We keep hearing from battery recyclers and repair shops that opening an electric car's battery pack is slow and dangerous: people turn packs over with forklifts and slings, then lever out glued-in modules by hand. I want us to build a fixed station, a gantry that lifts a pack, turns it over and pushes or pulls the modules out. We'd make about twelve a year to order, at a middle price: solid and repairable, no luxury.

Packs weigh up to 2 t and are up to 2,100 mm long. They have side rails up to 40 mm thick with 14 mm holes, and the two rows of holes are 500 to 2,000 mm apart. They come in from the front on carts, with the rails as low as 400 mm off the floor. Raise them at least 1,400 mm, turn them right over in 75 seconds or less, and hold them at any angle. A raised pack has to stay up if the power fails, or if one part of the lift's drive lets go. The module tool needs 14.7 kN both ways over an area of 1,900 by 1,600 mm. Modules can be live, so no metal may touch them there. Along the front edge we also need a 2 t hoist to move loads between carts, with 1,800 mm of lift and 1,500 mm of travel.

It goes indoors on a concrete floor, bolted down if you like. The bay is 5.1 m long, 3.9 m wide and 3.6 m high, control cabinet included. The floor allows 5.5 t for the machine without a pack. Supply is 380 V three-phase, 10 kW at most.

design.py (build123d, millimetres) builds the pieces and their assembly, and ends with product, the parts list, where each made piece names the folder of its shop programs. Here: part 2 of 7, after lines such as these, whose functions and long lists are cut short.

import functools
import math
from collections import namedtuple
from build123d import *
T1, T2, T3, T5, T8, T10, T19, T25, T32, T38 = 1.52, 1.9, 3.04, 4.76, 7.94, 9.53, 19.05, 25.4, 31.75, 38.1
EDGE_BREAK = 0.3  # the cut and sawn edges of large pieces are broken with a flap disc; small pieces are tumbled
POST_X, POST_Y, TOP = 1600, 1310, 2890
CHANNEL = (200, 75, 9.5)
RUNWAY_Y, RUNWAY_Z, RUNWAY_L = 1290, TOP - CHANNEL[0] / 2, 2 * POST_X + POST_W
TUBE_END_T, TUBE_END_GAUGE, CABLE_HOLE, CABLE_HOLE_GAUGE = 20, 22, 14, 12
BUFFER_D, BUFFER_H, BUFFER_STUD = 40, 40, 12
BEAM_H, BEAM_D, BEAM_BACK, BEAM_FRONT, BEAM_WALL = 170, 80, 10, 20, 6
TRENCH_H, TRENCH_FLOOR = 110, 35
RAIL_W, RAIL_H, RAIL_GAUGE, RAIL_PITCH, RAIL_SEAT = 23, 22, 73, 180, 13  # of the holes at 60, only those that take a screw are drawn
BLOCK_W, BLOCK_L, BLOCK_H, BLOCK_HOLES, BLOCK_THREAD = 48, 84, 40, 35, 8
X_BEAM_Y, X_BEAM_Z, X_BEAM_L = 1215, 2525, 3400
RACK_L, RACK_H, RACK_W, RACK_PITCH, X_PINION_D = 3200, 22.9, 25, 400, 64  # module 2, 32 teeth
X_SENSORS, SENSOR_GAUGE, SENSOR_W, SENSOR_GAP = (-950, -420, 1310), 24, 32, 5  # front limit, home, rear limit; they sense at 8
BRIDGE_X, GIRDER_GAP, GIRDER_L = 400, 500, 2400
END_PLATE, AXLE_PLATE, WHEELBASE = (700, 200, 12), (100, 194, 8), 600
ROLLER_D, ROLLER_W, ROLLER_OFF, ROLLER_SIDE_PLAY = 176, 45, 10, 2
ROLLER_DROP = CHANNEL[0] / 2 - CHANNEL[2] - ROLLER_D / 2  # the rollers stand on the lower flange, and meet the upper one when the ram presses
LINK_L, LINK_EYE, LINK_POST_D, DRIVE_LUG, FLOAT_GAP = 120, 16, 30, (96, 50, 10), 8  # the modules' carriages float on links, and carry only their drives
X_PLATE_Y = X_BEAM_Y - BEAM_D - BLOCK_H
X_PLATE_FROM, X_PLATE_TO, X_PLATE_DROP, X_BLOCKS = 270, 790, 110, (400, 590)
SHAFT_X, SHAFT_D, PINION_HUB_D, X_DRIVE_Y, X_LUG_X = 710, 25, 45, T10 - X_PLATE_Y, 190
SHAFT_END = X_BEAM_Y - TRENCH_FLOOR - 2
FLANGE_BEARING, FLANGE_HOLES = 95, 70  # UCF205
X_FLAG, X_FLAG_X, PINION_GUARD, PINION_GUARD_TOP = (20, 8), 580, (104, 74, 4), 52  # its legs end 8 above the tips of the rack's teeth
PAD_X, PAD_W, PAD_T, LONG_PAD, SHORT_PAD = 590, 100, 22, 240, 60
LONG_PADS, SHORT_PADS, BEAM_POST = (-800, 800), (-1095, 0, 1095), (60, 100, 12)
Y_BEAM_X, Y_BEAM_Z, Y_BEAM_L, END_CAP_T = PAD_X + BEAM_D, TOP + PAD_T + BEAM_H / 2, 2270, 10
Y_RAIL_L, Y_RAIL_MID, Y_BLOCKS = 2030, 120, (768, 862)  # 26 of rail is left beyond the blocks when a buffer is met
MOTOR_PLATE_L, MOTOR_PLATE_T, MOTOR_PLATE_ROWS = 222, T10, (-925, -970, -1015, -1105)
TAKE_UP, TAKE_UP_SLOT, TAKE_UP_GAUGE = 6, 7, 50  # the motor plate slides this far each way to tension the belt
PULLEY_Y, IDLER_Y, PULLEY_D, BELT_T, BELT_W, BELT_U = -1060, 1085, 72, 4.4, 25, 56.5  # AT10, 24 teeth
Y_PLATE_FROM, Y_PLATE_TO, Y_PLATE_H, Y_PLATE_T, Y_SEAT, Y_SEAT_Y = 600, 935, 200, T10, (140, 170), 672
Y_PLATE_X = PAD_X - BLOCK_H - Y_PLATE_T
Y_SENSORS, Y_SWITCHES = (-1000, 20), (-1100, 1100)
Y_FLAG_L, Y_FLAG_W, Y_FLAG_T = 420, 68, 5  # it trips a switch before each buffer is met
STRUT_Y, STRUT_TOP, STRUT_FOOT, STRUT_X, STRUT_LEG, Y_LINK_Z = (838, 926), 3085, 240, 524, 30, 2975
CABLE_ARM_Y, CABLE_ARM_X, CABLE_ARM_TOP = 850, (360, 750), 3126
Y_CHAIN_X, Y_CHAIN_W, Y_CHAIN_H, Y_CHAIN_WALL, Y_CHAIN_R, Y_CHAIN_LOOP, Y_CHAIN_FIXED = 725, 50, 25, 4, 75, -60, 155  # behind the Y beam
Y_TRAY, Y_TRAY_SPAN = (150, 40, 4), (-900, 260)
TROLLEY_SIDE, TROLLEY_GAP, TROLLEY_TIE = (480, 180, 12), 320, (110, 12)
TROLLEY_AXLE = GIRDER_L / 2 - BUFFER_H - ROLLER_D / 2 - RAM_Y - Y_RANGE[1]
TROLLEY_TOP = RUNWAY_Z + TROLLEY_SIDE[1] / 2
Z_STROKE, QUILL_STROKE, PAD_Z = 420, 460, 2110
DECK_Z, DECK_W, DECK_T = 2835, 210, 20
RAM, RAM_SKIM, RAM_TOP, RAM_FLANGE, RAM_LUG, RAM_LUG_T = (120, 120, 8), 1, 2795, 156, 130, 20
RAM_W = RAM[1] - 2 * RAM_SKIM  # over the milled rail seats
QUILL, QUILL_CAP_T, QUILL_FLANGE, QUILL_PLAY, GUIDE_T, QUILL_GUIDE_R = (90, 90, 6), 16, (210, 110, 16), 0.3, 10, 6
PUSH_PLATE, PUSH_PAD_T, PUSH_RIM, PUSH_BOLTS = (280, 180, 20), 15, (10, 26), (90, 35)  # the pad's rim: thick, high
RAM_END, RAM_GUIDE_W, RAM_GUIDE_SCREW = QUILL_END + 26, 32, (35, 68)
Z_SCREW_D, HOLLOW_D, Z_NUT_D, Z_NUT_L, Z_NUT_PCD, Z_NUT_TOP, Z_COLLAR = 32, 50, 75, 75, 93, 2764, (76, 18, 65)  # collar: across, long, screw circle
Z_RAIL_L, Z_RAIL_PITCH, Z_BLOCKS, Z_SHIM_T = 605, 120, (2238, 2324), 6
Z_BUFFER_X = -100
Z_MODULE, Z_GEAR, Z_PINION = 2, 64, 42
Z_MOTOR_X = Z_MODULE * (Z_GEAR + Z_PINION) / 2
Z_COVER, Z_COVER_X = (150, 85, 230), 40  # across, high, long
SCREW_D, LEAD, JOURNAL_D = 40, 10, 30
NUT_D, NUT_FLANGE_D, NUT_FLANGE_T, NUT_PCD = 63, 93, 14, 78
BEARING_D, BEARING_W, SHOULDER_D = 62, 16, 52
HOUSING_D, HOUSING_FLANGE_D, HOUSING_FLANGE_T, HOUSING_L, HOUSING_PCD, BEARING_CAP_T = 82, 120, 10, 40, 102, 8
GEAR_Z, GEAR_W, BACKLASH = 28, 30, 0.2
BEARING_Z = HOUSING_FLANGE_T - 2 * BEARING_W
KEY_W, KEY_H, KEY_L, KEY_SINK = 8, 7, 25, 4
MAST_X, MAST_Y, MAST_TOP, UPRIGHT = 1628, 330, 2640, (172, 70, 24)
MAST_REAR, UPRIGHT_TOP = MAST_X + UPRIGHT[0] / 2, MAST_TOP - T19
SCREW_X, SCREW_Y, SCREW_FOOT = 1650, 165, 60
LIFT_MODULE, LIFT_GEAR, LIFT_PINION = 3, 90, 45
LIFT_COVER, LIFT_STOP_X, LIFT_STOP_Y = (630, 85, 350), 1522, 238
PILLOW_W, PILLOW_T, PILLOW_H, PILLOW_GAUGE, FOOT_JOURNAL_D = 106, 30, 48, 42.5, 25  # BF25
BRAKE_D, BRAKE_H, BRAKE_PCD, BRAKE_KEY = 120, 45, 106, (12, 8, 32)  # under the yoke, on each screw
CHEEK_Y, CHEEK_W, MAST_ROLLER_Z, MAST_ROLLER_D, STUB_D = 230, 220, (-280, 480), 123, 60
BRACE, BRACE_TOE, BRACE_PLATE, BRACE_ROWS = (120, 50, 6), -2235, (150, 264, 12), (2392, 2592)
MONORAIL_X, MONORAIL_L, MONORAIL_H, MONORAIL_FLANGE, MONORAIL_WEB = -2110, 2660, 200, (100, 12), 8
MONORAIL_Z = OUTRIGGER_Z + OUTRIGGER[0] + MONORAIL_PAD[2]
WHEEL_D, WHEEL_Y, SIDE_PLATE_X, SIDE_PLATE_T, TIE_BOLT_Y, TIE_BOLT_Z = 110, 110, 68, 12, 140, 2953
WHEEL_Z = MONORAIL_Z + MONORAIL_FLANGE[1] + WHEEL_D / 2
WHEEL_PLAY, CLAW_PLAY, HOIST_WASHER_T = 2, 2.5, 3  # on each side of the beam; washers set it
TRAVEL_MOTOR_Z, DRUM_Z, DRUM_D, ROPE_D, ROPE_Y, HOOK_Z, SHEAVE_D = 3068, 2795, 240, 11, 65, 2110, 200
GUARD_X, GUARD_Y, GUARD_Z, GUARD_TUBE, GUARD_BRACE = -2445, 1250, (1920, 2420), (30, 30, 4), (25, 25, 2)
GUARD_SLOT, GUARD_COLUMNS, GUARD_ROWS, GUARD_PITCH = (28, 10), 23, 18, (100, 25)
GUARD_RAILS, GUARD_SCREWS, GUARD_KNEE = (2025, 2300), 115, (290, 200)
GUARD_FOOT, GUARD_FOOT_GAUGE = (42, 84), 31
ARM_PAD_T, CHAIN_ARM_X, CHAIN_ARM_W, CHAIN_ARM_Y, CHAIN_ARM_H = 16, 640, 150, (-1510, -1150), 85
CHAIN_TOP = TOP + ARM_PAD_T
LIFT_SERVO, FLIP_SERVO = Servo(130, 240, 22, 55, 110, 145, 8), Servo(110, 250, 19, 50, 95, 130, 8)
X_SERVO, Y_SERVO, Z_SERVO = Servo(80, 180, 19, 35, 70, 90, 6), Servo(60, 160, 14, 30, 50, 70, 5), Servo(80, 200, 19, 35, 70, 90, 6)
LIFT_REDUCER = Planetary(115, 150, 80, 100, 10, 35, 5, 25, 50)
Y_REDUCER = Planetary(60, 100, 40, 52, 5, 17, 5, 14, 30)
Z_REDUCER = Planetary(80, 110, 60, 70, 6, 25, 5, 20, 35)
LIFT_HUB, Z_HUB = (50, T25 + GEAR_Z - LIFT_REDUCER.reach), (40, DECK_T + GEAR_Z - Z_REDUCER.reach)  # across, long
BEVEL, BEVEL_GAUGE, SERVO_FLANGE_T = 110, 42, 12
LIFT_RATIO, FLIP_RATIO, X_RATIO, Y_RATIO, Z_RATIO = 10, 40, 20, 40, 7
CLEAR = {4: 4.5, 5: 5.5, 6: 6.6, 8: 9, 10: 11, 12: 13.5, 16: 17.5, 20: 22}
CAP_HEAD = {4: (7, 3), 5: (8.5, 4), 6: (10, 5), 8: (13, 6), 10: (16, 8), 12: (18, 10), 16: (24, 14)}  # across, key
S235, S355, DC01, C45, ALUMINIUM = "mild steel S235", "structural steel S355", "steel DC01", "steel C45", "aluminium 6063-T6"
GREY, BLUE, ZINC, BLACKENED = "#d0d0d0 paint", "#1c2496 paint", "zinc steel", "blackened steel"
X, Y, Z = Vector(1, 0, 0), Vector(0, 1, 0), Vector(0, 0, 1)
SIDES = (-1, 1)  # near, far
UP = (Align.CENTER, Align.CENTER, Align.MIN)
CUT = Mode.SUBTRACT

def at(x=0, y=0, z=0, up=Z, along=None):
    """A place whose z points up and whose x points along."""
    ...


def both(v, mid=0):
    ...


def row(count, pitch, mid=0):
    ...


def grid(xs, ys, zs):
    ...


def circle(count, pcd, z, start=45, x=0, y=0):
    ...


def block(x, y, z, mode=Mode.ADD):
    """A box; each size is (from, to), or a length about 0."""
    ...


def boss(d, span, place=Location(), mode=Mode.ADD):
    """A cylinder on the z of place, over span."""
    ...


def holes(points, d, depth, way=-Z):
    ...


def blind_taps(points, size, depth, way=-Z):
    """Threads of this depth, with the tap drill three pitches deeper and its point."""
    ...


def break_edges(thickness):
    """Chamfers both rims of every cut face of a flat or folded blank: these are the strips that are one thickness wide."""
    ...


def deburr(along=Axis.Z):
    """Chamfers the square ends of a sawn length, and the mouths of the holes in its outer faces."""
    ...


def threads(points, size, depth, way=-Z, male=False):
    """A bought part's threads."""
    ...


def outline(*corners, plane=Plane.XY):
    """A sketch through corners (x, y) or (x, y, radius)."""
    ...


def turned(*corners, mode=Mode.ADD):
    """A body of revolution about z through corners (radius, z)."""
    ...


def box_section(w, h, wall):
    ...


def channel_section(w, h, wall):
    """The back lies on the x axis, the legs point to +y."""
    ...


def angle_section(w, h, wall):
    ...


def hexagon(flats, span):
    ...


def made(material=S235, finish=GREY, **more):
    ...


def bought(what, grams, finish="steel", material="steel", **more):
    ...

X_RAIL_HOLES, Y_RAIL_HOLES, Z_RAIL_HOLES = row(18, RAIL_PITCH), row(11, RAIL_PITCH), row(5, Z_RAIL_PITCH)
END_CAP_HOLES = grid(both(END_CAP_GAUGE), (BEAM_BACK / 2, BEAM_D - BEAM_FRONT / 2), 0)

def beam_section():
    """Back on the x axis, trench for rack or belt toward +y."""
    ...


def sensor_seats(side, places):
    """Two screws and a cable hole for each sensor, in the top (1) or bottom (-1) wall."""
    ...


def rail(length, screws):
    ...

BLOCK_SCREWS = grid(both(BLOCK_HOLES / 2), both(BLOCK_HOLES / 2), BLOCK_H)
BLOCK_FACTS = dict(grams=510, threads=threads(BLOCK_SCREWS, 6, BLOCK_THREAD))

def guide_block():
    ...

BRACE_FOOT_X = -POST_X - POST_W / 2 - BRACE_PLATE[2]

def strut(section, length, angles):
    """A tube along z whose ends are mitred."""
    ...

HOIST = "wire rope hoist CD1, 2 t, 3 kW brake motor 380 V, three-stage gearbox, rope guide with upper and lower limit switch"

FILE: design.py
DRIVE_SIDE = "trolley side with 0.4 kW brake gear motor 380 V and two wheels"
IDLE_SIDE = "trolley side with contactor box and two wheels"
WHEEL_IN, WHEEL_OUT = 14, 62
DRUM_SPAN = (-100, 200)


def trolley_side(s):
    axles = [at(0, y, WHEEL_Z, s * X) for y in both(WHEEL_Y)]
    block((s * SIDE_PLATE_X, s * (SIDE_PLATE_X + SIDE_PLATE_T)), 410, (2930, 3180))
    flange, thick = MONORAIL_FLANGE[0] / 2, MONORAIL_FLANGE[1]
    block((s * 20, s * SIDE_PLATE_X), 70, (MONORAIL_Z - 13, MONORAIL_Z + thick + 14))  # anti-drop claw
    block((0, s * (flange + CLAW_PLAY)), 70, (MONORAIL_Z - CLAW_PLAY, MONORAIL_Z + thick + CLAW_PLAY), CUT)
    for axle in axles:
        boss(40, (WHEEL_IN + 8, SIDE_PLATE_X), axle)
        boss(60, (WHEEL_IN + 14, WHEEL_OUT - 14), axle)
    holes(grid(s * SIDE_PLATE_X, both(TIE_BOLT_Y), TIE_BOLT_Z), CLEAR[20], SIDE_PLATE_T, s * X)


def barrel(d, span, rounding, place):
    """A drum-shaped housing whose outer end is rounded."""
    with Locations(place):
        add(revolve(outline((0, span[0]), (d / 2, span[0]), (d / 2, span[1], rounding), (0, span[1]), plane=Plane.XZ), Axis.Z, mode=Mode.PRIVATE))


@bought(DRIVE_SIDE, 38000, BLUE)
def make_trolley_drive_side():
    with BuildPart() as p:
        trolley_side(-1)
        barrel(210, (SIDE_PLATE_X + SIDE_PLATE_T, 560), 40, at(0, 0, TRAVEL_MOTOR_Z, -X))
    return p.part


@bought(IDLE_SIDE, 24000, BLUE)
def make_trolley_idle_side():
    with BuildPart() as p:
        trolley_side(1)
        barrel(170, (SIDE_PLATE_X + SIDE_PLATE_T, 380), 35, at(0, 0, TRAVEL_MOTOR_Z, X))
    return p.part


def trolley_wheel():
    with BuildPart() as p:
        boss(WHEEL_D, (WHEEL_IN, WHEEL_OUT))
        boss(WHEEL_D + 20, (MONORAIL_FLANGE[0] / 2 + WHEEL_PLAY, WHEEL_OUT))
        boss(40.1, (WHEEL_IN + 7, WHEEL_OUT), mode=CUT)
        boss(60.1, (WHEEL_IN + 13.95, WHEEL_OUT - 13.95), mode=CUT)
    return p.part


@bought(DRIVE_SIDE, 3200)
def make_trolley_drive_wheel():
    return trolley_wheel()


@bought(IDLE_SIDE, 3200)
def make_trolley_idle_wheel():
    return trolley_wheel()


@bought(HOIST, 125000, BLUE, "cast iron")
def make_hoist_body():
    axis = at(0, 0, DRUM_Z, Y)
    with BuildPart() as p:
        barrel(300, (0, 335), 70, axis)
        barrel(300, (0, 245), 22, at(0, 0, DRUM_Z, -Y))
        barrel(270, (0, 415), 35, at(0, 0, DRUM_Z, -Y))
        block(2 * (SIDE_PLATE_X - HOIST_WASHER_T), 380, (DRUM_Z + 100, MONORAIL_Z - 15))
        holes(grid(SIDE_PLATE_X, both(TIE_BOLT_Y), TIE_BOLT_Z), CLEAR[20], 2 * SIDE_PLATE_X, -X)
        boss(DRUM_D + 30, both(150.05, sum(DRUM_SPAN) / 2), axis, CUT)
        boss(50.1, both(190, sum(DRUM_SPAN) / 2), axis, CUT)
        block((-DRUM_D / 2 - 18, -DRUM_D / 2 + 20), both(20, ROPE_Y), (DRUM_Z - 150, DRUM_Z), CUT)  # rope guide
    return p.part


@bought(HOIST, 32000, material="cast iron")
def make_hoist_drum():
    with BuildPart() as p:
        boss(DRUM_D + 26, DRUM_SPAN)
        boss(DRUM_D + 26, (DRUM_SPAN[0] + 12, DRUM_SPAN[1] - 12), mode=CUT)
        boss(DRUM_D, DRUM_SPAN)
        boss(50, (DRUM_SPAN[0] - 35, DRUM_SPAN[1] + 35))
    return p.part


@bought("hook block 2 t with one sheave and swivel hook", 14000, BLUE)
def make_hook_block():
    with BuildPart() as p:
        with Locations(at(up=Y)):
            add(revolve(outline((0, -35), (SHEAVE_D / 2, -35, 12), (SHEAVE_D / 2, -8), (SHEAVE_D / 2 - 16, -8), (SHEAVE_D / 2 - 16, 8), (SHEAVE_D / 2, 8),
                                (SHEAVE_D / 2, 35, 12), (0, 35), plane=Plane.XZ), Axis.Z, mode=Mode.PRIVATE))
        boss(46, (-175, -SHEAVE_D / 2 + 20))
        with BuildSketch(Plane.XZ):
            with Locations((0, -165)):
                Circle(17)
        revolve(axis=Axis((0, 0, -243), (1, 0, 0)), revolution_arc=275)
    return p.part


# ---------------------------------------------------------------- Guard
GUARD_FRAME_X = GUARD_X + T2 + GUARD_TUBE[0] / 2
GUARD_MID = sum(GUARD_Z) / 2
GUARD_FEET_X = BRACE_FOOT_X - 8  # front of the upper foot, on the brace plate
GUARD_HOLES = grid(both(GUARD_Y), row(5, GUARD_SCREWS), T2)
KNEE_ANGLE = math.degrees(math.atan2(GUARD_KNEE[1], GUARD_KNEE[0]))


def guard_slot():
    """The room of one slot, with both rims broken."""
    with BuildPart() as p:
        with BuildSketch() as sketch:
            SlotOverall(*GUARD_SLOT)
        extrude(sketch.sketch, amount=T2)
        for face in (Plane.XY, -Plane.XY.offset(T2)):
            with BuildSketch(face):
                SlotOverall(*[size + 2 * EDGE_BREAK for size in GUARD_SLOT])
            extrude(amount=EDGE_BREAK, taper=45)
    return p.part


@made(DC01)  # both faces are brushed after punching
def make_guard_panel():
    slot = guard_slot()
    with BuildPart() as p:
        block(2 * GUARD_Y + GUARD_TUBE[1], GUARD_Z[1] - GUARD_Z[0], (0, T2))
        break_edges(T2)
        holes(GUARD_HOLES, CLEAR[4], T2)
        with GridLocations(*GUARD_PITCH, GUARD_COLUMNS, GUARD_ROWS):
            add(slot, mode=CUT)
    return p.part


@made()
def make_guard_upright():
    with BuildPart() as p:
        extrude(box_section(*GUARD_TUBE), amount=(GUARD_Z[1] - GUARD_Z[0]) / 2, both=True)
        holes(grid(-GUARD_TUBE[0] / 2, 0, row(5, GUARD_SCREWS)), 4, GUARD_TUBE[2], X)
        deburr()
    return p.part


@made()
def make_guard_arm():
    with BuildPart() as p:
        extrude(box_section(*GUARD_TUBE), amount=GUARD_FEET_X - GUARD_FRAME_X - GUARD_TUBE[0] / 2)
    return p.part


@made()
def make_guard_knee():
    return strut(GUARD_BRACE, math.hypot(*GUARD_KNEE), (KNEE_ANGLE, KNEE_ANGLE - 90))


@made()
def make_guard_rail():
    with BuildPart() as p:
        extrude(box_section(*GUARD_BRACE), amount=GUARD_Y - GUARD_TUBE[1] / 2, both=True)
    return p.part


def guard_foot(thick):
    with BuildPart() as p:
        block(*GUARD_FOOT, (0, thick))
        holes(grid(0, both(GUARD_FOOT_GAUGE), thick), CLEAR[8], thick)
    return p.part


@made()
def make_upper_guard_foot():
    return guard_foot(BRACE_FOOT_X - GUARD_FEET_X)


@made()
def make_lower_guard_foot():
    return guard_foot(BRACE_FOOT_X + BRACE_PLATE[2] - GUARD_FEET_X)


# ---------------------------------------------------------------- Servos: flange face on z = 0, shaft to +z, sockets to +x
def key_on(shaft, span, play=0.0, mode=Mode.ADD):
    """A DIN 6885 key in a shaft on z, or its keyway."""
    width = {14: 5, 19: 6, 20: 6, 22: 6, 25: 8}[shaft]
    block((0, shaft / 2 + 0.4 * width + play), width + play, span, mode)


def servo_screws(s, z):
    return circle(4, s.pcd, z)


def sockets(s):
    """Where the power and the encoder plug leave a servo."""
    return [(s.frame / 2 + 18, 0, z - s.length) for z in (65, 20)]


def rotor_steps(s):
    """Magnets, brake disc and encoder disc: (across, span)."""
    return [(0.55 * s.frame, (75 - s.length, -25)), (0.6 * s.frame, (48 - s.length, 56 - s.length)), (0.5 * s.frame, (18 - s.length, 21 - s.length))]


def servo_case(s):
    with BuildPart() as p:
        with BuildSketch():
            Rectangle(s.frame, s.frame)
            Rectangle(*[s.pcd - CAP_HEAD[s.screw][0] - 4] * 2, rotation=45, mode=Mode.INTERSECT)
        extrude(amount=-s.length)
        block(s.frame, s.frame, (-SERVO_FLANGE_T, 0))
        boss(s.pilot, (0, 3))
        for x, y, z in sockets(s):
            boss(20, (-22, 0), at(x, y, z, X))
        holes(servo_screws(s, 0), CLEAR[s.screw], SERVO_FLANGE_T)
        boss(s.shaft + 0.1, (12 - s.length, 3), mode=CUT)
        for across, (low, high) in rotor_steps(s):
            boss(across + 1, (low - 0.05, high + 0.05), mode=CUT)
    return p.part


def servo_rotor(s):
    with BuildPart() as p:
        boss(s.shaft, (14 - s.length, s.out))
        key_on(s.shaft, (8, s.out - 2))
        for across, span in rotor_steps(s):
            boss(across, span)
    return p.part


def motor_seat(s, place):
    """A reducer's room for the servo whose flange lies at place."""
    with Locations(place):
        boss(s.pilot + 0.05, (0, 3.5), mode=CUT)
        boss(s.shaft + 14.1, (0, s.out + 5.05), mode=CUT)
        holes(servo_screws(s, 0), s.screw, 2 * s.screw, Z)


def input_hub(s, place):
    with Locations(place):
        boss(s.shaft + 14, (5, s.out + 5))
        boss(s.shaft, (5, s.out), mode=CUT)
        key_on(s.shaft, (5, s.out), 0.02, CUT)


# ---------------------------------------------------------------- Planetary reducers: face on z = 0, shaft to +z
def planetary_case(r, s):
    with BuildPart() as p:
        boss(r.d, (-r.length, 0))
        block(s.frame, s.frame, (-r.length, 22 - r.length))
        boss(r.pilot - 0.04, (0, 3))
        motor_seat(s, Pos(0, 0, -r.length))
        boss(0.2 * r.d + 0.1, (-r.length, -30), mode=CUT)
        boss(0.7 * r.d + 1, (-50.05, -24.95), mode=CUT)
        boss(r.collar + 0.1, (-30, 3), mode=CUT)
        holes(circle(4, r.pcd, 0), r.screw, 2 * r.screw)
    return p.part


def planetary_threads(r, s):
    return threads(circle(4, r.pcd, 0), r.screw, 2 * r.screw) + threads(servo_screws(s, -r.length), s.screw, 2 * s.screw, Z)


def planetary_sun(r, s):
    with BuildPart() as p:
        input_hub(s, Pos(0, 0, -r.length))
        boss(0.2 * r.d, (s.out + 5 - r.length, -34))
    return p.part


def planetary_carrier(r):
    end = r.reach + r.out
    with BuildPart() as p:
        boss(0.7 * r.d, (-50, -25))
        boss(r.collar, (-25, r.reach))
        boss(r.shaft, (r.reach, end))
        key_on(r.shaft, (r.reach + 2, end - 2))
        boss(0.2 * r.d + 1, (-50, -33), mode=CUT)
        holes([(0, 0, end)], END_SCREW[r.shaft], 22)
    return p.part


END_SCREW = {14: 5, 20: 8, 25: 10}  # DIN 332 centre thread


def carrier_threads(r):
    return threads([(0, 0, r.reach + r.out)], END_SCREW[r.shaft], 22)


# ---------------------------------------------------------------- Bevel reducers: face on z = 0, hollow shaft on z, servo at +x
BEVEL_SCREWS = grid(both(BEVEL_GAUGE), both(BEVEL_GAUGE), BEVEL)
BEVEL_PIN_Z = BEVEL + 14


def bevel_input(s):
    return at(BEVEL / 2 + s.out + 5, 0, BEVEL / 2, -X, Y)


def bevel_case(s):
    reach = bevel_input(s).position.X
    with BuildPart() as p:
        block(BEVEL, BEVEL, (0, BEVEL))
        boss(s.pilot + 4, (0, s.out + 5), bevel_input(s))
        block((reach - 22, reach), s.frame, both(s.frame / 2, BEVEL / 2))
        motor_seat(s, bevel_input(s))
        boss(30.1, (0, reach - 24), bevel_input(s), CUT)
        boss(45.1, (0, BEVEL), mode=CUT)
        boss(81, (18.95, 39.05), mode=CUT)
        holes(BEVEL_SCREWS, CLEAR[8], BEVEL)
    return p.part


def bevel_threads(s):
    return threads([tuple((bevel_input(s) * Pos(*q)).position) for q in servo_screws(s, 0)], s.screw, 2 * s.screw, -X)


def bevel_pinion(s):
    with BuildPart() as p:
        input_hub(s, bevel_input(s))
        boss(30, (s.out + 5, bevel_input(s).position.X - 25), bevel_input(s))
    return p.part


def bevel_wheel(pinned):
    with BuildPart() as p:
        boss(45, (2, BEVEL_PIN_Z + 14 if pinned else BEVEL))
        boss(80, (19, 39))
        boss(SHAFT_D, (0, 2 * BEVEL), mode=CUT)
        if pinned:
            holes([(-30, 0, BEVEL_PIN_Z)], 8, 60, X)
        else:
            key_on(SHAFT_D, (0, BEVEL), 0.02, CUT)
    return p.part


LIFT_MOTOR, FLIP_MOTOR, X_MOTOR, Y_MOTOR, Z_MOTOR = (f"servo motor 380 V {rating} 3000 rpm with 24 V brake and absolute encoder"
                                                     for rating in ("2 kW 6.4 Nm", "1.8 kW 6 Nm", "750 W 2.4 Nm", "400 W 1.3 Nm", "1 kW 3.2 Nm"))
LIFT_GEARBOX, Y_GEARBOX, Z_GEARBOX = (f"planetary reducer {size}, {ratio}:1" for size, ratio in (
    ("PLE120", LIFT_RATIO), ("60 with tapered roller output bearings for 3 kN", Y_RATIO), ("PLE80", Z_RATIO)))
FLIP_GEARBOX, X_GEARBOX = (f"bevel planetary reducer 110, {ratio}:1, hollow shaft 25, flange {s.frame}" for ratio, s in ((FLIP_RATIO, FLIP_SERVO), (X_RATIO, X_SERVO)))
CASE = dict(finish="#cfcfcf paint", material="aluminium")


@bought(LIFT_MOTOR, 7800, **CASE)
def make_lift_servo():
    return servo_case(LIFT_SERVO)


@bought(LIFT_MOTOR, 3200)
def make_lift_rotor():
    return servo_rotor(LIFT_SERVO)


@bought(LIFT_GEARBOX, 5500, **CASE, threads=planetary_threads(LIFT_REDUCER, LIFT_SERVO))
def make_lift_reducer():
    return planetary_case(LIFT_REDUCER, LIFT_SERVO)


@bought(LIFT_GEARBOX, 350)
def make_lift_sun():
    return planetary_sun(LIFT_REDUCER, LIFT_SERVO)


@bought(LIFT_GEARBOX, 1350, threads=carrier_threads(LIFT_REDUCER))
def make_lift_carrier():
    return planetary_carrier(LIFT_REDUCER)


@bought(FLIP_MOTOR, 6100, **CASE)
def make_flip_servo():
    return servo_case(FLIP_SERVO)


@bought(FLIP_MOTOR, 2500)
def make_flip_rotor():
    return servo_rotor(FLIP_SERVO)


@bought(FLIP_GEARBOX, 5200, **CASE, threads=bevel_threads(FLIP_SERVO))
def make_flip_reducer():
    return bevel_case(FLIP_SERVO)


@bought(FLIP_GEARBOX, 500)
def make_flip_bevel_pinion():
    return bevel_pinion(FLIP_SERVO)


@bought(FLIP_GEARBOX, 1400)
def make_flip_bevel_wheel():
    return bevel_wheel(pinned=False)


@bought(X_MOTOR, 2500, **CASE)
def make_x_servo():
    return servo_case(X_SERVO)


@bought(X_MOTOR, 900)
def make_x_rotor():
    return servo_rotor(X_SERVO)


@bought(X_GEARBOX, 4800, **CASE, threads=bevel_threads(X_SERVO))
def make_x_reducer():
    return bevel_case(X_SERVO)


@bought(X_GEARBOX, 400)
def make_x_bevel_pinion():
    return bevel_pinion(X_SERVO)


@bought(X_GEARBOX, 1600)
def make_x_bevel_wheel():
    return bevel_wheel(pinned=True)


@bought(Y_MOTOR, 1300, **CASE)
def make_y_servo():
    return servo_case(Y_SERVO)


@bought(Y_MOTOR, 500)
def make_y_rotor():
    return servo_rotor(Y_SERVO)


@bought(Y_GEARBOX, 750, **CASE, threads=planetary_threads(Y_REDUCER, Y_SERVO))
def make_y_reducer():
    return planetary_case(Y_REDUCER, Y_SERVO)


@bought(Y_GEARBOX, 150)
def make_y_sun():
    return planetary_sun(Y_REDUCER, Y_SERVO)


@bought(Y_GEARBOX, 300, threads=carrier_threads(Y_REDUCER))
def make_y_carrier():
    return planetary_carrier(Y_REDUCER)


@bought(Z_MOTOR, 2900, **CASE)
def make_z_servo():
    return servo_case(Z_SERVO)


@bought(Z_MOTOR, 1100)
def make_z_rotor():
    return servo_rotor(Z_SERVO)


@bought(Z_GEARBOX, 1700, **CASE, threads=planetary_threads(Z_REDUCER, Z_SERVO))
def make_z_reducer():
    return planetary_case(Z_REDUCER, Z_SERVO)


@bought(Z_GEARBOX, 300)
def make_z_sun():
    return planetary_sun(Z_REDUCER, Z_SERVO)


@bought(Z_GEARBOX, 700, threads=carrier_threads(Z_REDUCER))
def make_z_carrier():
    return planetary_carrier(Z_REDUCER)


# ---------------------------------------------------------------- Ball screws, their bearings and gears; z = 0 is the top of the plate that carries them
JOURNAL_END, LOCK_THREAD, LOCK_THREAD_L, LOCK_NUT_D, LOCK_NUT_T = GEAR_Z + GEAR_W - 0.5, 25, 23, 44, 20
KEY_Z = GEAR_Z + GEAR_W / 2 - 0.5
LOCK_THREADS = threads([(0, 0, JOURNAL_END)], LOCK_THREAD, LOCK_THREAD_L, Z, male=True)
HOUSING_SCREWS = circle(4, HOUSING_PCD, HOUSING_FLANGE_T + BEARING_CAP_T)
NUT_SCREWS = circle(4, NUT_PCD, 0)
CROWN_Z = MAST_TOP + T25
LIFT_SET, Z_SET = "ball screw 40 x 10, 2670 long, with nut and bronze safety nut", "telescopic ball screw, 32 x 10 in 50 x 10, 880 stroke, 20 kN, with nut and collar"
BRAKE_Z = UPRIGHT_TOP - BRAKE_H / 2
BRAKE_SCREWS = circle(4, BRAKE_PCD, -BRAKE_H / 2)
Z_NUT_SCREWS, Z_COLLAR_SCREWS = circle(4, Z_NUT_PCD, 0), circle(4, Z_COLLAR[2], 0, 0)
Z_COLLAR_TOP, QUILL_TOP = RAM_TOP - T10, Z_NUT_TOP - NUT_FLANGE_T - GUIDE_T


def key_shape(mode, shaft=JOURNAL_D, z=KEY_Z, size=(KEY_W, KEY_H, KEY_L), sink=KEY_SINK):
    with BuildSketch(Plane.YZ.offset(shaft / 2 - sink)) as sketch:
        with Locations((0, z)):
            SlotOverall(size[2], size[0], rotation=90)
    extrude(sketch.sketch, amount=size[1], mode=mode)


def brake_key_shape(mode):
    key_shape(mode, SCREW_D, BRAKE_Z - CROWN_Z, BRAKE_KEY, 5)


def screw_head():
    boss(SCREW_D, (BEARING_Z - 10, BEARING_Z))
    boss(JOURNAL_D, (BEARING_Z, JOURNAL_END))
    boss(LOCK_THREAD, (JOURNAL_END, JOURNAL_END + LOCK_THREAD_L))
    key_shape(CUT)


@bought(LIFT_SET, 23500, threads=LOCK_THREADS)
def make_lift_screw():
    with BuildPart() as p:
        screw_head()
        boss(SCREW_D, (SCREW_FOOT + 50 - CROWN_Z, BEARING_Z))
        boss(FOOT_JOURNAL_D, (SCREW_FOOT - CROWN_Z, BEARING_Z))
        brake_key_shape(CUT)
    return p.part


@bought(LIFT_SET, 2600)
def make_lift_nut():
    with BuildPart() as p:
        boss(NUT_FLANGE_D, (0, NUT_FLANGE_T))
        boss(NUT_D, (-140, 0))
        boss(SCREW_D + 0.1, (-140, NUT_FLANGE_T), mode=CUT)
        holes(NUT_SCREWS, CLEAR[8], NUT_FLANGE_T, Z)
    return p.part


BRAKE = "spring-applied holding brake 24 V 30 W, 40 Nm, hub bored 40"


def brake_rotor(play, mode):
    boss(58 + 2 * play, both(BRAKE_H / 2 - 6 + play), mode=mode)
    boss(94 + 2 * play, (6 - play, 12 + play), mode=mode)


@bought(BRAKE, 2500, BLACKENED)
def make_screw_brake():
    with BuildPart() as p:
        boss(BRAKE_D, both(BRAKE_H / 2))
        boss(52, both(BRAKE_H / 2), mode=CUT)
        brake_rotor(0.05, CUT)
        holes(BRAKE_SCREWS, CLEAR[6], BRAKE_H, Z)
    return p.part


@bought(BRAKE, 550)
def make_brake_hub():
    with BuildPart() as p:
        brake_rotor(0, Mode.ADD)
        boss(SCREW_D, both(BRAKE_H / 2), mode=CUT)
        block((0, SCREW_D / 2 + 3.3), BRAKE_KEY[0] + 0.02, BRAKE_H, CUT)
    return p.part


@bought("parallel key DIN 6885 A 12 x 8 x 32", 22)
def make_brake_key():
    with BuildPart() as p:
        brake_key_shape(Mode.ADD)
    return p.part


@bought(Z_SET, 3700, threads=LOCK_THREADS)
def make_z_screw():
    with BuildPart() as p:
        screw_head()
        boss(Z_SCREW_D, (Z_COLLAR_TOP - Z_NUT_L - Z_STROKE - 15 - DECK_Z, BEARING_Z))
    return p.part


def collar_ridge(play, mode):
    boss(HOLLOW_D + 6 + 2 * play, both(3 + play, Z_COLLAR_TOP - Z_COLLAR[1] / 2), mode=mode)


@bought(Z_SET, 4600)
def make_z_hollow_screw():
    """Its head is the nut of the inner screw; the outer nut runs between its two rings."""
    low = Z_NUT_TOP - NUT_FLANGE_T - Z_NUT_L - QUILL_STROKE
    with BuildPart() as p:
        boss(HOLLOW_D, (low, Z_COLLAR_TOP - 1))
        boss(HOLLOW_D + 8, (low - 10, low))
        boss(HOLLOW_D + 8, (Z_NUT_TOP, Z_NUT_TOP + 3))
        collar_ridge(0, Mode.ADD)
        boss(Z_SCREW_D + 0.1, (low - 10, Z_COLLAR_TOP), mode=CUT)
    return p.part


@bought(Z_SET, 350, threads=threads([(x, y, Z_COLLAR_TOP) for x, y, _ in Z_COLLAR_SCREWS], 5, 12))
def make_z_collar():
    """It takes the ram along with the hollow screw; the pressing force passes it by."""
    span = (Z_COLLAR_TOP - Z_COLLAR[1], Z_COLLAR_TOP)
    with BuildPart() as p:
        boss(Z_COLLAR[0], span)
        boss(HOLLOW_D + 0.1, span, mode=CUT)
        collar_ridge(0.05, CUT)
        holes([(x, y, Z_COLLAR_TOP) for x, y, _ in Z_COLLAR_SCREWS], 5, 12)
    return p.part


@bought(Z_SET, 2000)
def make_z_nut():
    with BuildPart() as p:
        block(*QUILL[:2], (0, NUT_FLANGE_T))
        boss(Z_NUT_D, (-Z_NUT_L, 0))
        boss(HOLLOW_D + 0.1, (-Z_NUT_L, NUT_FLANGE_T), mode=CUT)
        holes(Z_NUT_SCREWS, CLEAR[8], NUT_FLANGE_T, Z)
    return p.part


@made(C45, BLACKENED)
def make_bearing_housing():
    bottom = HOUSING_FLANGE_T - HOUSING_L
    body, bore = HOUSING_D / 2 - 0.025, BEARING_D / 2
    with BuildPart() as p:
        turned((SHOULDER_D / 2, bottom), (body - 1, bottom), (body, bottom + 1), (body, 0), (HOUSING_FLANGE_D / 2, 0), (HOUSING_FLANGE_D / 2, HOUSING_FLANGE_T),
               (bore + 1, HOUSING_FLANGE_T), (bore, HOUSING_FLANGE_T - 1), (bore, BEARING_Z), (SHOULDER_D / 2, BEARING_Z))
        holes(circle(4, HOUSING_PCD, HOUSING_FLANGE_T), CLEAR[8], HOUSING_FLANGE_T)
    return p.part


@made(C45, BLACKENED)
def make_bearing_cap():
    with BuildPart() as p:
        boss(HOUSING_FLANGE_D, (0, BEARING_CAP_T))
        boss(SHOULDER_D, (0, BEARING_CAP_T), mode=CUT)
        holes(circle(4, HOUSING_PCD, BEARING_CAP_T), CLEAR[8], BEARING_CAP_T)
    return p.part


@made(C45, BLACKENED)
def make_gear_spacer():
    long, bore = GEAR_Z - HOUSING_FLANGE_T, JOURNAL_D / 2 + 0.05
    with BuildPart() as p:
        turned((bore, 0), (SCREW_D / 2, 0), (SCREW_D / 2, long), (bore + 0.5, long), (bore, long - 0.5))
    return p.part


THRUST_BEARING = "angular contact ball bearing 7206-2RS, 30 x 62 x 16"

@bought(THRUST_BEARING, 70)
def make_inner_ring():
    with BuildPart() as p:
        turned((JOURNAL_D / 2, 0, 0.6), (21, 0), (21, 4), (19, 6), (19, 10), (21, 12), (21, BEARING_W), (JOURNAL_D / 2, BEARING_W, 0.6))
    return p.part


@bought(THRUST_BEARING, 130)
def make_outer_ring():
    with BuildPart() as p:
        turned((25.5, 0), (BEARING_D / 2, 0, 1), (BEARING_D / 2, BEARING_W, 1), (25.5, BEARING_W), (25.5, 12), (21.05, 12), (19.05, 10), (19.05, 6), (21.05, 4), (25.5, 4))
    return p.part


@bought("parallel key DIN 6885 A 8 x 7 x 25", 10)
def make_key():
    with BuildPart() as p:
        key_shape(Mode.ADD)
    return p.part


@bought("precision lock nut KMT5, M25 x 1.5, with locking pins, 130 kN", 130, threads=threads([(0, 0, 0)], LOCK_THREAD, LOCK_NUT_T, Z))
def make_lock_nut():
    with BuildPart() as p:
        boss(LOCK_NUT_D, (0, LOCK_NUT_T))
        boss(LOCK_THREAD, (0, LOCK_NUT_T), mode=CUT)
        with PolarLocations(LOCK_NUT_D / 2, 4):
            Box(4, 5, LOCK_NUT_T, align=UP, mode=CUT)
    return p.part


def gear_section(module, teeth):
    """20 degree involute teeth; the first is centred on +x."""
    pitch, pressure = module * teeth / 2, math.radians(20)
    base, root, tip = pitch * math.cos(pressure), pitch - 1.25 * module, pitch + module
    involute = lambda a: math.tan(a) - a
    half = lambda r: (math.pi * module - BACKLASH) / (4 * pitch) + involute(pressure) - involute(math.acos(min(base / r, 1)))
    point = lambda r, a: (r * math.cos(a), r * math.sin(a))
    flank = (root, pitch - 0.3 * module, tip)
    with BuildLine() as tooth:
        ThreePointArc(*[point(r, -half(r)) for r in flank])
        Line(point(tip, -half(tip)), point(tip, half(tip)))
        ThreePointArc(*[point(r, half(r)) for r in flank[::-1]])
        Line(point(root, half(root)), point(root, 2 * math.pi / teeth - half(root)))
    return Face(Wire([place * edge for place in PolarLocations(0, teeth) for edge in tooth.edges()]))


KEYWAYS = {20: (6, 12.8), 25: (8, 15.8), 30: (8, 18.3)}  # DIN 6885: width, reach from the axis


def gear(module, teeth, bore, hub=(0, 0)):
    low = -hub[1]
    with BuildPart() as p:
        extrude(gear_section(module, teeth), amount=GEAR_W)
        if low:
            boss(hub[0], (low, 0))
        turned((0, low), (bore / 2 + 0.5, low), (bore / 2, low + 0.5), (bore / 2, GEAR_W), (0, GEAR_W), mode=CUT)
        block((0, KEYWAYS[bore][1]), KEYWAYS[bore][0] + 0.02, (low, GEAR_W), CUT)
    return p.part


@made(C45, "steel")
def make_lift_gear():
    return gear(LIFT_MODULE, LIFT_GEAR, JOURNAL_D)


@made(C45, "steel")
def make_lift_pinion():
    return gear(LIFT_MODULE, LIFT_PINION, LIFT_REDUCER.shaft, LIFT_HUB)


@made(C45, "steel")
def make_z_gear():
    return gear(Z_MODULE, Z_GEAR, JOURNAL_D)


@made(C45, "steel")
def make_z_pinion():
    return gear(Z_MODULE, Z_PINION, Z_REDUCER.shaft, Z_HUB)


def in_mesh(x, y, pinion, teeth):
    """How far a gear at (x, y) from its pinion is turned to stand in mesh."""
    line = math.degrees(math.atan2(y, x))
    return Rot(0, 0, (line + 180 - 360 / teeth * (0.5 - line * pinion / 360)) % (360 / teeth))


COVER_BRIM, COVER_BEND = 24, 2


def cover_screws(across, long):
    return grid(both(long / 2 - 40), both(across / 2 + COVER_BRIM - 9), T1)


def gear_cover(across, high, long):
    """A hat section along x."""
    y, rim, inside, outside = across / 2, across / 2 + COVER_BRIM, COVER_BEND, COVER_BEND + T1
    half = [(y, high, outside), (y, T1, inside), (rim, T1), (rim, 0), (y - T1, 0, outside), (y - T1, high - T1, inside)]
    with BuildPart() as p:
        extrude(outline(*half, *[(-c[0], *c[1:]) for c in half[::-1]], plane=Plane.YZ), amount=long / 2, both=True)
        break_edges(T1)
        holes(cover_screws(across, long), CLEAR[5], T1)
    return p.part


def cover_end(across, high, long):
    y, top = across / 2 - T1, high - T1
    with BuildPart() as p:
        extrude(outline((-y, 1), (y, 1), (y, top, COVER_BEND + 0.5), (-y, top, COVER_BEND + 0.5)), amount=T1 / 2, both=True)
        break_edges(T1)
    return p.part


@made(DC01)
def make_lift_cover():
    return gear_cover(*LIFT_COVER)


@made(DC01)
def make_lift_cover_end():
    return cover_end(*LIFT_COVER)


@made(DC01)
def make_z_cover():
    return gear_cover(*Z_COVER)


@made(DC01)
def make_z_cover_end():
    return cover_end(*Z_COVER)


def seat(x, y, d, thick):
    """A bored seat through a plate whose top is z = 0, with its lead-in."""
    boss(d, (-thick, 0), Pos(x, y), CUT)
    with Locations((x, y, -0.5)):
        Cone(d / 2, d / 2 + 0.5, 0.5, align=UP, mode=CUT)


# ---------------------------------------------------------------- Track rollers: the plate's face is z = 0
TRACK_ROLLER, MAST_ROLLER = "combined track roller 176 with axial roller, sealed, hub tapped M20", "combined mast roller 123 with axial roller, stub 60"
HUB_L, STUB_L = RUNWAY_Y - CHANNEL[2] - GIRDER_L / 2 - END_PLATE[2] - ROLLER_SIDE_PLAY, 24
MAST_HUB_L = MAST_Y - UPRIGHT[2] - CHEEK_Y - T25 - 0.5  # the axial roller is shimmed to this play


def race(d, low, high, play):
    """The hub of a roller, or the room for it in the tyre."""
    boss(0.4 * d + 2 * play, (low - 1, high + 1), mode=CUT if play else Mode.ADD)
    boss(0.6 * d + 2 * play, (low + 8 - play, high - 8 + play), mode=CUT if play else Mode.ADD)


def tyre(d, low, high):
    with BuildPart() as p:
        turned((0, low), (d / 2, low, 3), (d / 2, high, 3), (0, high))
        race(d, low, high, 0.04)
    return p.part


@bought(TRACK_ROLLER, 2900, threads=threads([(0, 0, 0)], 20, HUB_L, Z))
def make_roller_hub():
    with BuildPart() as p:
        boss(70, (0, HUB_L))
        race(ROLLER_D, ROLLER_OFF, ROLLER_OFF + ROLLER_W, 0)
        boss(20, (0, HUB_L), mode=CUT)
    return p.part


@bought(TRACK_ROLLER, 6300)
def make_roller_tyre():
    return tyre(ROLLER_D, ROLLER_OFF, ROLLER_OFF + ROLLER_W)


@bought(MAST_ROLLER, 1900, threads=threads([(0, 0, -STUB_L)], 16, 36, Z))
def make_mast_roller_hub():
    with BuildPart() as p:
        turned((0, -STUB_L), (STUB_D / 2 - 1, -STUB_L), (STUB_D / 2 - 0.02, 1 - STUB_L), (STUB_D / 2 - 0.02, 0), (38, 0), (38, 5), (24, 5), (24, MAST_HUB_L), (0, MAST_HUB_L))
        race(MAST_ROLLER_D, 6, MAST_HUB_L - 4, 0)
        holes([(0, 0, -STUB_L)], 16, 36, Z)
    return p.part


@bought(MAST_ROLLER, 2900)
def make_mast_roller_tyre():
    return tyre(MAST_ROLLER_D, 6, MAST_HUB_L - 4)


# ---------------------------------------------------------------- Bridge
REAR_WEB_X = BRIDGE_X + GIRDER_GAP / 2
GIRDER_UNDER = TOP - CHANNEL[0]
TROLLEY_TRACK = TROLLEY_GAP / 2 + TROLLEY_SIDE[2] + ROLLER_OFF + ROLLER_W / 2
AXLE_SCREWS = grid(both(32), both(82), AXLE_PLATE[2])
CHAIN_ARM_SCREWS = grid(both(18, REAR_WEB_X - CHANNEL[1] / 2), CHAIN_ARM_Y[1] - 25, CHAIN_TOP + T5)
FLANGE_SCREWS = grid(both(FLANGE_HOLES / 2), both(FLANGE_HOLES / 2), 14)
X_PINION_PIN = X_PLATE_Y + 11  # between carriage and rails, where a punch reaches it
X_LINK_Z = GIRDER_UNDER - DRIVE_LUG[1] / 2


@made(S355)
def make_front_girder():
    with BuildPart() as p:
        extrude(channel_section(*CHANNEL), amount=GIRDER_L / 2, both=True)
    return p.part


@made(S355)
def make_rear_girder():
    with BuildPart() as p:
        extrude(channel_section(*CHANNEL), amount=GIRDER_L / 2, both=True)
        holes([(CHANNEL[0] / 2, REAR_WEB_X - x, -y) for x, y, _ in CHAIN_ARM_SCREWS], 8, CHANNEL[2], -X)
    return p.part


@made(S355)
def make_bridge_end():
    long, high, thick = END_PLATE
    with BuildPart() as p:
        block(long, high, (-thick, 0))
        holes(grid(both(WHEELBASE / 2), -ROLLER_DROP, 0), CLEAR[20], thick)
        holes([(x + axle, y - ROLLER_DROP, 0) for axle in both(WHEELBASE / 2) for x, y, _ in AXLE_SCREWS] + grid(both(TROLLEY_TRACK), 0, 0), 8, thick)
    return p.part


@made()
def make_axle_plate():
    with BuildPart() as p:
        block(*AXLE_PLATE[:2], (0, AXLE_PLATE[2]))
        holes([(0, 0, AXLE_PLATE[2])], CLEAR[20], AXLE_PLATE[2])
        holes(AXLE_SCREWS, CLEAR[8], AXLE_PLATE[2])
    return p.part


@made(S355)
def make_x_carriage():
    """The near one carries the reducer, the far one the flange bearing."""
    top = GIRDER_UNDER - FLOAT_GAP - X_BEAM_Z
    with BuildPart() as p:
        with BuildSketch():
            add(outline((X_PLATE_FROM, top, 10), (X_PLATE_FROM, -X_PLATE_DROP, 10), (X_PLATE_TO, -X_PLATE_DROP, 10), (X_PLATE_TO, top, 10)))
            with Locations(*[(x, y) for x in row(3, 28, X_PLATE_FROM + 55) for y in (-75, 0, 75)]):
                SlotOverall(44, 12, rotation=90, mode=CUT)
            with Locations((SHAFT_X, 0)):
                Circle(PINION_HUB_D / 2 + 3, mode=CUT)
        extrude(amount=T10 / 2, both=True)
        break_edges(T10)
        holes([(bx + x, by + y, T10 / 2) for bx in X_BLOCKS for by in both(RAIL_GAUGE) for x, y, _ in BLOCK_SCREWS], CLEAR[6], T10)
        holes(circle(4, FLANGE_HOLES * math.sqrt(2), T10 / 2, 0, SHAFT_X), 10, T10)
        holes([(SHAFT_X + x, y, T10 / 2) for x, y, _ in BEVEL_SCREWS], 8, T10)
        holes([(X_LUG_X + LINK_L, X_LINK_Z - X_BEAM_Z, T10 / 2)], 12, T10)
    return p.part


@made()
def make_drive_lug():
    with BuildPart() as p:
        block(*DRIVE_LUG[:2], (-DRIVE_LUG[2], 0))
        holes([(0, 0, 0)], 12, DRIVE_LUG[2])
    return p.part


LINK_EYES = grid((0, LINK_L), 0, LINK_EYE)


@bought("link with two rod ends ISO 12240-4 K 12, 120 between eyes", 260, ZINC)  # its balls swivel 13 degrees, and are drawn in one with it
def make_drive_link():
    with BuildPart() as p:
        boss(12, (0, LINK_L), at(0, 0, LINK_EYE / 2, X))
        for x, y, _ in LINK_EYES:
            boss(32, (2, LINK_EYE - 2), Pos(x, y))
            boss(19, (0, LINK_EYE), Pos(x, y))
        holes(LINK_EYES, 12.1, LINK_EYE)
    return p.part


@made()
def make_x_flag():
    with BuildPart() as p:
        block(X_FLAG[0], (SENSOR_GAP + (SENSOR_W + BEAM_D) / 2 - X_BEAM_Y, T10 - X_PLATE_Y), (-X_FLAG[1], 0))
    return p.part


@made()
def make_pinion_guard():
    with BuildPart() as p:
        extrude(channel_section(*PINION_GUARD), amount=SHAFT_END - X_PLATE_Y)
        holes([(0, 0, X_PINION_PIN - X_PLATE_Y)], CLEAR[12], PINION_GUARD[2], Y)  # the pinion's pin is driven out here
    return p.part


@made(C45, "steel")
def make_cross_shaft():
    with BuildPart() as p:
        boss(SHAFT_D, both(SHAFT_END))
        holes(grid(SHAFT_D / 2, 0, (*both(X_PINION_PIN), X_DRIVE_Y + BEVEL_PIN_Z)), 8, SHAFT_D, -X)
    return p.part


@bought("rack set module 2: rack 3200 long, pinion of 32 teeth", 750)
def make_x_pinion():
    with BuildPart() as p:
        boss(X_PINION_D, (SHAFT_END - 22, SHAFT_END))
        boss(PINION_HUB_D, (X_PINION_PIN - 14, SHAFT_END))
        boss(SHAFT_D, (0, SHAFT_END), mode=CUT)
        holes([(30, 0, X_PINION_PIN)], 8, 60, -X)
    return p.part


@bought("spring pin ISO 8752, 8 x 45", 11, BLACKENED, "spring steel")
def make_shaft_pin():
    with BuildPart() as p:
        turned((2.5, 0), (3.2, 0), (4, 2), (4, 43), (3.2, 45), (2.5, 45))
    return p.part


UCF = "flange bearing UCF205, expansion type"
COLLAR_Z = 33


@bought(UCF, 620, "#b4b4b4 paint", "cast iron")
def make_flange_bearing():
    with BuildPart() as p:
        extrude(outline(*[(x * FLANGE_BEARING / 2, y * FLANGE_BEARING / 2, 12) for x, y in ((-1, -1), (1, -1), (1, 1), (-1, 1))]), amount=14)
        boss(70, (0, 26))
        boss(38.1, (0, 26), mode=CUT)
        boss(48.1, (9.95, 20.05), mode=CUT)
        holes(FLANGE_SCREWS, CLEAR[10], 14)
    return p.part


@bought(UCF, 200, threads=threads([(19, 0, COLLAR_Z)], 6, 6.5, -X))
def make_bearing_insert():
    with BuildPart() as p:
        boss(38, (3, COLLAR_Z + 6))
        boss(48, (10, 20))
        boss(SHAFT_D, (0, 40), mode=CUT)
        holes([(19, 0, COLLAR_Z)], 6, 19, -X)
    return p.part


# ---------------------------------------------------------------- Y module: the beam's z points to -y
BEAM_POST_HOLES, Y_PORT = (-RAIL_GAUGE, 0), -1040
MOTOR_PLATE_HOLES = [(x, BEAM_D, -y) for x in both(RAIL_GAUGE) for y in MOTOR_PLATE_ROWS]
Y_CLAMP_Y, Y_CLAMP_V = Y_BLOCKS[0] - 2, 24
Y_SEAT_SCREWS = grid(both(Y_SEAT[0] / 2 - 15), both(Y_SEAT[1] / 2 - 15), T10)
TAKE_UP_SCREWS = grid(both(TAKE_UP_GAUGE), BEAM_D + MOTOR_PLATE_T / 2, 0)
Y_LUG_X, Y_LUG_Y = STRUT_X - STRUT_LEG - DRIVE_LUG[2], sum(STRUT_Y) / 2
Y_CHAIN_TOP, Y_CHAIN_END_Y, Y_CHAIN_END_L = TOP + 2 * Y_CHAIN_R + Y_CHAIN_H, CABLE_ARM_Y - T8 / 2, 50
Y_CHAIN_FOOT = grid(both(12, Y_CHAIN_X), Y_CHAIN_FIXED - 20, TOP)
Y_CHAIN_HEAD = grid(both(14, Y_CHAIN_X), Y_CHAIN_END_Y, Y_CHAIN_TOP + 15)


def pad(length):
    with BuildPart() as p:
        block((0, PAD_W), length, (0, PAD_T))
    return p.part


@made(finish="#505050 paint")
def make_long_pad():
    return pad(LONG_PAD)


@made()
def make_short_pad():
    return pad(SHORT_PAD)


@made()
def make_beam_post():
    with BuildPart() as p:
        block((-BEAM_H / 2, BEAM_POST[1] - BEAM_H / 2), (-BEAM_POST[2], 0), BEAM_POST[0])
        holes(grid(BEAM_POST_HOLES, 0, 0), CLEAR[8], BEAM_POST[2], -Y)
    return p.part


@made(ALUMINIUM, "#b8b8b8 anodised aluminium")
def make_y_beam():
    with BuildPart() as p:
        extrude(beam_section(), amount=Y_BEAM_L / 2, both=True)
        holes(grid(BEAM_POST_HOLES, 0, SHORT_PADS), 8, BEAM_BACK, Y)
        holes([(0, TRENCH_FLOOR, -IDLER_Y)], 10, BEAM_BACK, -Y)
        sensor_seats(1, tuple(-y for y in Y_SENSORS + Y_SWITCHES))
        holes([(RAIL_GAUGE - 3, 0, -Y_PORT)], CABLE_HOLE, BEAM_BACK, Y)  # sensor cables
        for s in SIDES:
            blind_taps([(x, y, s * Y_BEAM_L / 2) for x, y, _ in END_CAP_HOLES], 5, 12, -s * Z)
    return p.part


@made("aluminium 6061-T6", "#d8d8d8 anodised aluminium")
def make_beam_cap():
    with BuildPart() as p:
        block(BEAM_H, (0, BEAM_D + 12), END_CAP_T)
        holes([(x, y, END_CAP_T / 2) for x, y, _ in END_CAP_HOLES + TAKE_UP_SCREWS], CLEAR[5], END_CAP_T)
    return p.part


@bought("linear guide HGR25 x 2030 with two HGH25CA", 6500)
def make_y_rail():
    return rail(Y_RAIL_L, Y_RAIL_HOLES)


@bought("linear guide HGR25 x 2030 with two HGH25CA", **BLOCK_FACTS)
def make_y_block():
    return guide_block()


@made()
def make_y_motor_plate():
    """About the reducer's axis; x points along the beam, z into it. Two screws through the end cap draw it along its slots."""
    start = TAKE_UP - Y_BEAM_L / 2 - PULLEY_Y
    with BuildPart() as p:
        with BuildSketch():
            with Locations((start + MOTOR_PLATE_L / 2, 0)):
                Rectangle(MOTOR_PLATE_L, BEAM_H)
            with Locations(*[(-z - PULLEY_Y, x) for x, _, z in MOTOR_PLATE_HOLES]):
                SlotCenterToCenter(2 * TAKE_UP, TAKE_UP_SLOT, mode=CUT)
        extrude(amount=-MOTOR_PLATE_T)
        seat(0, 0, Y_REDUCER.pilot, MOTOR_PLATE_T)
        holes(circle(4, Y_REDUCER.pcd, 0), CLEAR[5], MOTOR_PLATE_T)
        blind_taps(grid(start, both(TAKE_UP_GAUGE), -MOTOR_PLATE_T / 2), 5, 22, X)
    return p.part


def belt_wheel():
    boss(PULLEY_D, both(BELT_W / 2 + 0.5))
    for s in SIDES:
        boss(PULLEY_D + 14, (s * (BELT_W / 2 + 0.5), s * (BELT_W / 2 + 3)))


@bought("toothed pulley AT10, 24 teeth, with hub, bore 14 with keyway", 350, "aluminium", "aluminium")
def make_y_pulley():
    with BuildPart() as p:
        belt_wheel()
        boss(30, (Y_REDUCER.reach - MOTOR_PLATE_T - BEAM_D + BELT_U, 0))
        boss(Y_REDUCER.shaft, both(2 * BELT_W), mode=CUT)
        key_on(Y_REDUCER.shaft, both(2 * BELT_W), 0.02, CUT)
    return p.part


IDLER = "belt idler 72 on a sealed bearing, with M10 stud"
IDLER_SEAT = TRENCH_FLOOR - BELT_U


@bought(IDLER, 300, "aluminium", "aluminium")
def make_y_idler():
    with BuildPart() as p:
        belt_wheel()
        boss(24.08, both(BELT_W), mode=CUT)
        boss(36.08, both(8.04), mode=CUT)
    return p.part


@bought(IDLER, 160, threads=threads([(0, 0, IDLER_SEAT)], 10, 12, male=True))
def make_idler_stud():
    with BuildPart() as p:
        boss(10, (IDLER_SEAT - 12, 0))
        boss(24, (IDLER_SEAT, 17))
        boss(36, both(8))
        add(hexagon(10, (9, 17)), mode=CUT)
    return p.part


@bought("toothed belt AT10, 25 wide, 4530 long", 720, "#8c8c8c plastic", "TPU")
def make_y_belt():
    with BuildPart() as p:
        with BuildSketch():
            SlotCenterToCenter(IDLER_Y - PULLEY_Y, PULLEY_D + 2 * BELT_T)
            SlotCenterToCenter(IDLER_Y - PULLEY_Y, PULLEY_D, mode=CUT)
        extrude(amount=BELT_W / 2, both=True)
    return p.part


BELT_CLAMP_SCREWS = grid(both(12), Y_CLAMP_V, 0)


@bought("belt clamp for AT10 x 25 with toothed slot", 230, "aluminium", "aluminium", threads=threads(BELT_CLAMP_SCREWS, 6, 14))
def make_belt_clamp():
    """On the back of the carriage plate, z = 0."""
    belt = BELT_U - BEAM_D - BLOCK_H
    with BuildPart() as p:
        block(40, (Y_CLAMP_V - 10, PULLEY_D / 2 + 11), (belt - BELT_W / 2 - 1, 0))
        block(40, (PULLEY_D / 2 - 0.05, PULLEY_D / 2 + BELT_T + 0.05), (belt - BELT_W, belt + BELT_W / 2 + 1), CUT)
        holes(BELT_CLAMP_SCREWS, 6, 14)
    return p.part


@made()
def make_y_carriage():
    """Seen from the front, so its x points to -y; its back is z = 0."""
    with BuildPart() as p:
        with BuildSketch():
            with Locations((-(Y_PLATE_FROM + Y_PLATE_TO) / 2, 0)):
                Rectangle(Y_PLATE_TO - Y_PLATE_FROM, Y_PLATE_H)
            columns = row(4, 32, -Y_BLOCKS[1])
            with Locations(*grid(columns, both(22), 0), *grid(columns[::3], both(70), 0)):
                SlotOverall(32, 12, rotation=90, mode=CUT)
        extrude(amount=Y_PLATE_T)
        break_edges(Y_PLATE_T)
        holes([(x - by, y + v, Y_PLATE_T) for by in Y_BLOCKS for v in both(RAIL_GAUGE) for x, y, _ in BLOCK_SCREWS], CLEAR[6], Y_PLATE_T)
        holes([(x - Y_CLAMP_Y, y, Y_PLATE_T) for x, y, _ in BELT_CLAMP_SCREWS], CLEAR[6], Y_PLATE_T)
        holes([(x - Y_SEAT_Y, y, Y_PLATE_T) for x, y, _ in Y_SEAT_SCREWS], 6, Y_PLATE_T)
        holes([(-Y_SEAT_Y, 0, Y_PLATE_T)], 40, Y_PLATE_T)
    return p.part


@made()
def make_y_flag():
    with BuildPart() as p:
        block((Y_PLATE_X, Y_PLATE_X + Y_FLAG_W), Y_FLAG_L, (0, Y_FLAG_T))
        deburr(Axis.Y)
    return p.part


@made()
def make_y_seat():
    with BuildPart() as p:
        block(*Y_SEAT, (0, T10))
        holes([(0, 0, T10)], 80, T10)
        holes(Y_SEAT_SCREWS, CLEAR[6], T10)
    return p.part


@made()
def make_y_strut():
    leg = STRUT_X - STRUT_LEG
    with BuildPart() as p:
        extrude(outline((STRUT_X, TROLLEY_TOP), (STRUT_X, STRUT_TOP), (leg - 8, STRUT_TOP, 20), (STRUT_FOOT, TROLLEY_TOP + 10), (STRUT_FOOT, TROLLEY_TOP),
                        (STRUT_FOOT + 65, TROLLEY_TOP), (leg, STRUT_TOP - 45, 8), (leg, TROLLEY_TOP)), amount=T8 / 2, both=True)
        break_edges(T8)
    return p.part


@made()
def make_link_post():
    with BuildPart() as p:
        boss(LINK_POST_D, (Y_LUG_X - Y_PLATE_X, 0))
        blind_taps([(0, 0, 0)], 12, 18)
    return p.part


@made()
def make_cable_arm():
    (x0, x1), under, drop = CABLE_ARM_X, CABLE_ARM_TOP - 18, Y_CHAIN_TOP + 3
    with BuildPart() as p:
        extrude(outline((x0, TROLLEY_TOP), (x0 + 40, TROLLEY_TOP), (x0 + 40, under, 8), (x1 - Y_CHAIN_W, under, 8), (x1 - Y_CHAIN_W, drop), (x1, drop), (x1, CABLE_ARM_TOP), (x0, CABLE_ARM_TOP)),
                amount=T8 / 2, both=True)
        break_edges(T8)
        holes([(x, z, T8 / 2) for x, _, z in Y_CHAIN_HEAD], CLEAR[5], T8)
    return p.part


@made()
def make_y_tray():
    """Its x points to the rear, its y down, its z along the bridge."""
    with BuildPart() as p:
        extrude(Pos(0, 0, Y_TRAY_SPAN[0]) * angle_section(*Y_TRAY), amount=Y_TRAY_SPAN[1] - Y_TRAY_SPAN[0])
        holes([(x - REAR_WEB_X, 0, y) for x, y, _ in Y_CHAIN_FOOT], CLEAR[5], Y_TRAY[2], Y)
    return p.part


# ---------------------------------------------------------------- Trolley and ram, about the ram's axis
Z_RAIL_MID = RAM_TOP - Z_RAIL_L / 2
Z_CHEEK_Y = RAM_W / 2 + BLOCK_H + Z_SHIM_T
RAM_LUG_TOP = DECK_Z - DECK_T - BUFFER_H
Z_STOP_TOP = RAM_LUG_TOP - RAM_LUG_T - Z_STROKE - BUFFER_H
RAM_GUIDE_SCREWS = grid(both(RAM_GUIDE_SCREW[0]), RAM_GUIDE_SCREW[1], 0)
Z_SENSOR_Z = 2620
PUSH_SCREWS = grid(both(PUSH_BOLTS[0]), both(PUSH_BOLTS[1]), 0)
PAD_SCREWS = grid(both(PUSH_PLATE[0] / 2 - 25), both(PUSH_PLATE[1] / 2 - 25), 0)


@made(S355)
def make_trolley_cheek():
    with BuildPart() as p:
        block(*TROLLEY_SIDE[:2], (0, TROLLEY_SIDE[2]))
        holes(grid(both(TROLLEY_AXLE), -ROLLER_DROP, TROLLEY_SIDE[2]), CLEAR[20], TROLLEY_SIDE[2])
    return p.part


@made()
def make_trolley_tie():
    with BuildPart() as p:
        block(TROLLEY_GAP, TROLLEY_TIE[0], (-TROLLEY_TIE[1], 0))
    return p.part


@made(S355)
def make_deck():
    with BuildPart() as p:
        block(TROLLEY_GAP, DECK_W, (-DECK_T, 0))
        seat(0, 0, HOUSING_D, DECK_T)
        seat(Z_MOTOR_X, 0, Z_REDUCER.pilot, DECK_T)
        holes(circle(4, HOUSING_PCD, 0) + [(Z_BUFFER_X, 0, 0)], 8, DECK_T)
        holes(circle(4, Z_REDUCER.pcd, 0, x=Z_MOTOR_X), CLEAR[6], DECK_T)
        holes([(x + Z_COVER_X, y, 0) for x, y, _ in cover_screws(Z_COVER[0], Z_COVER[2])], 5, DECK_T)
    return p.part
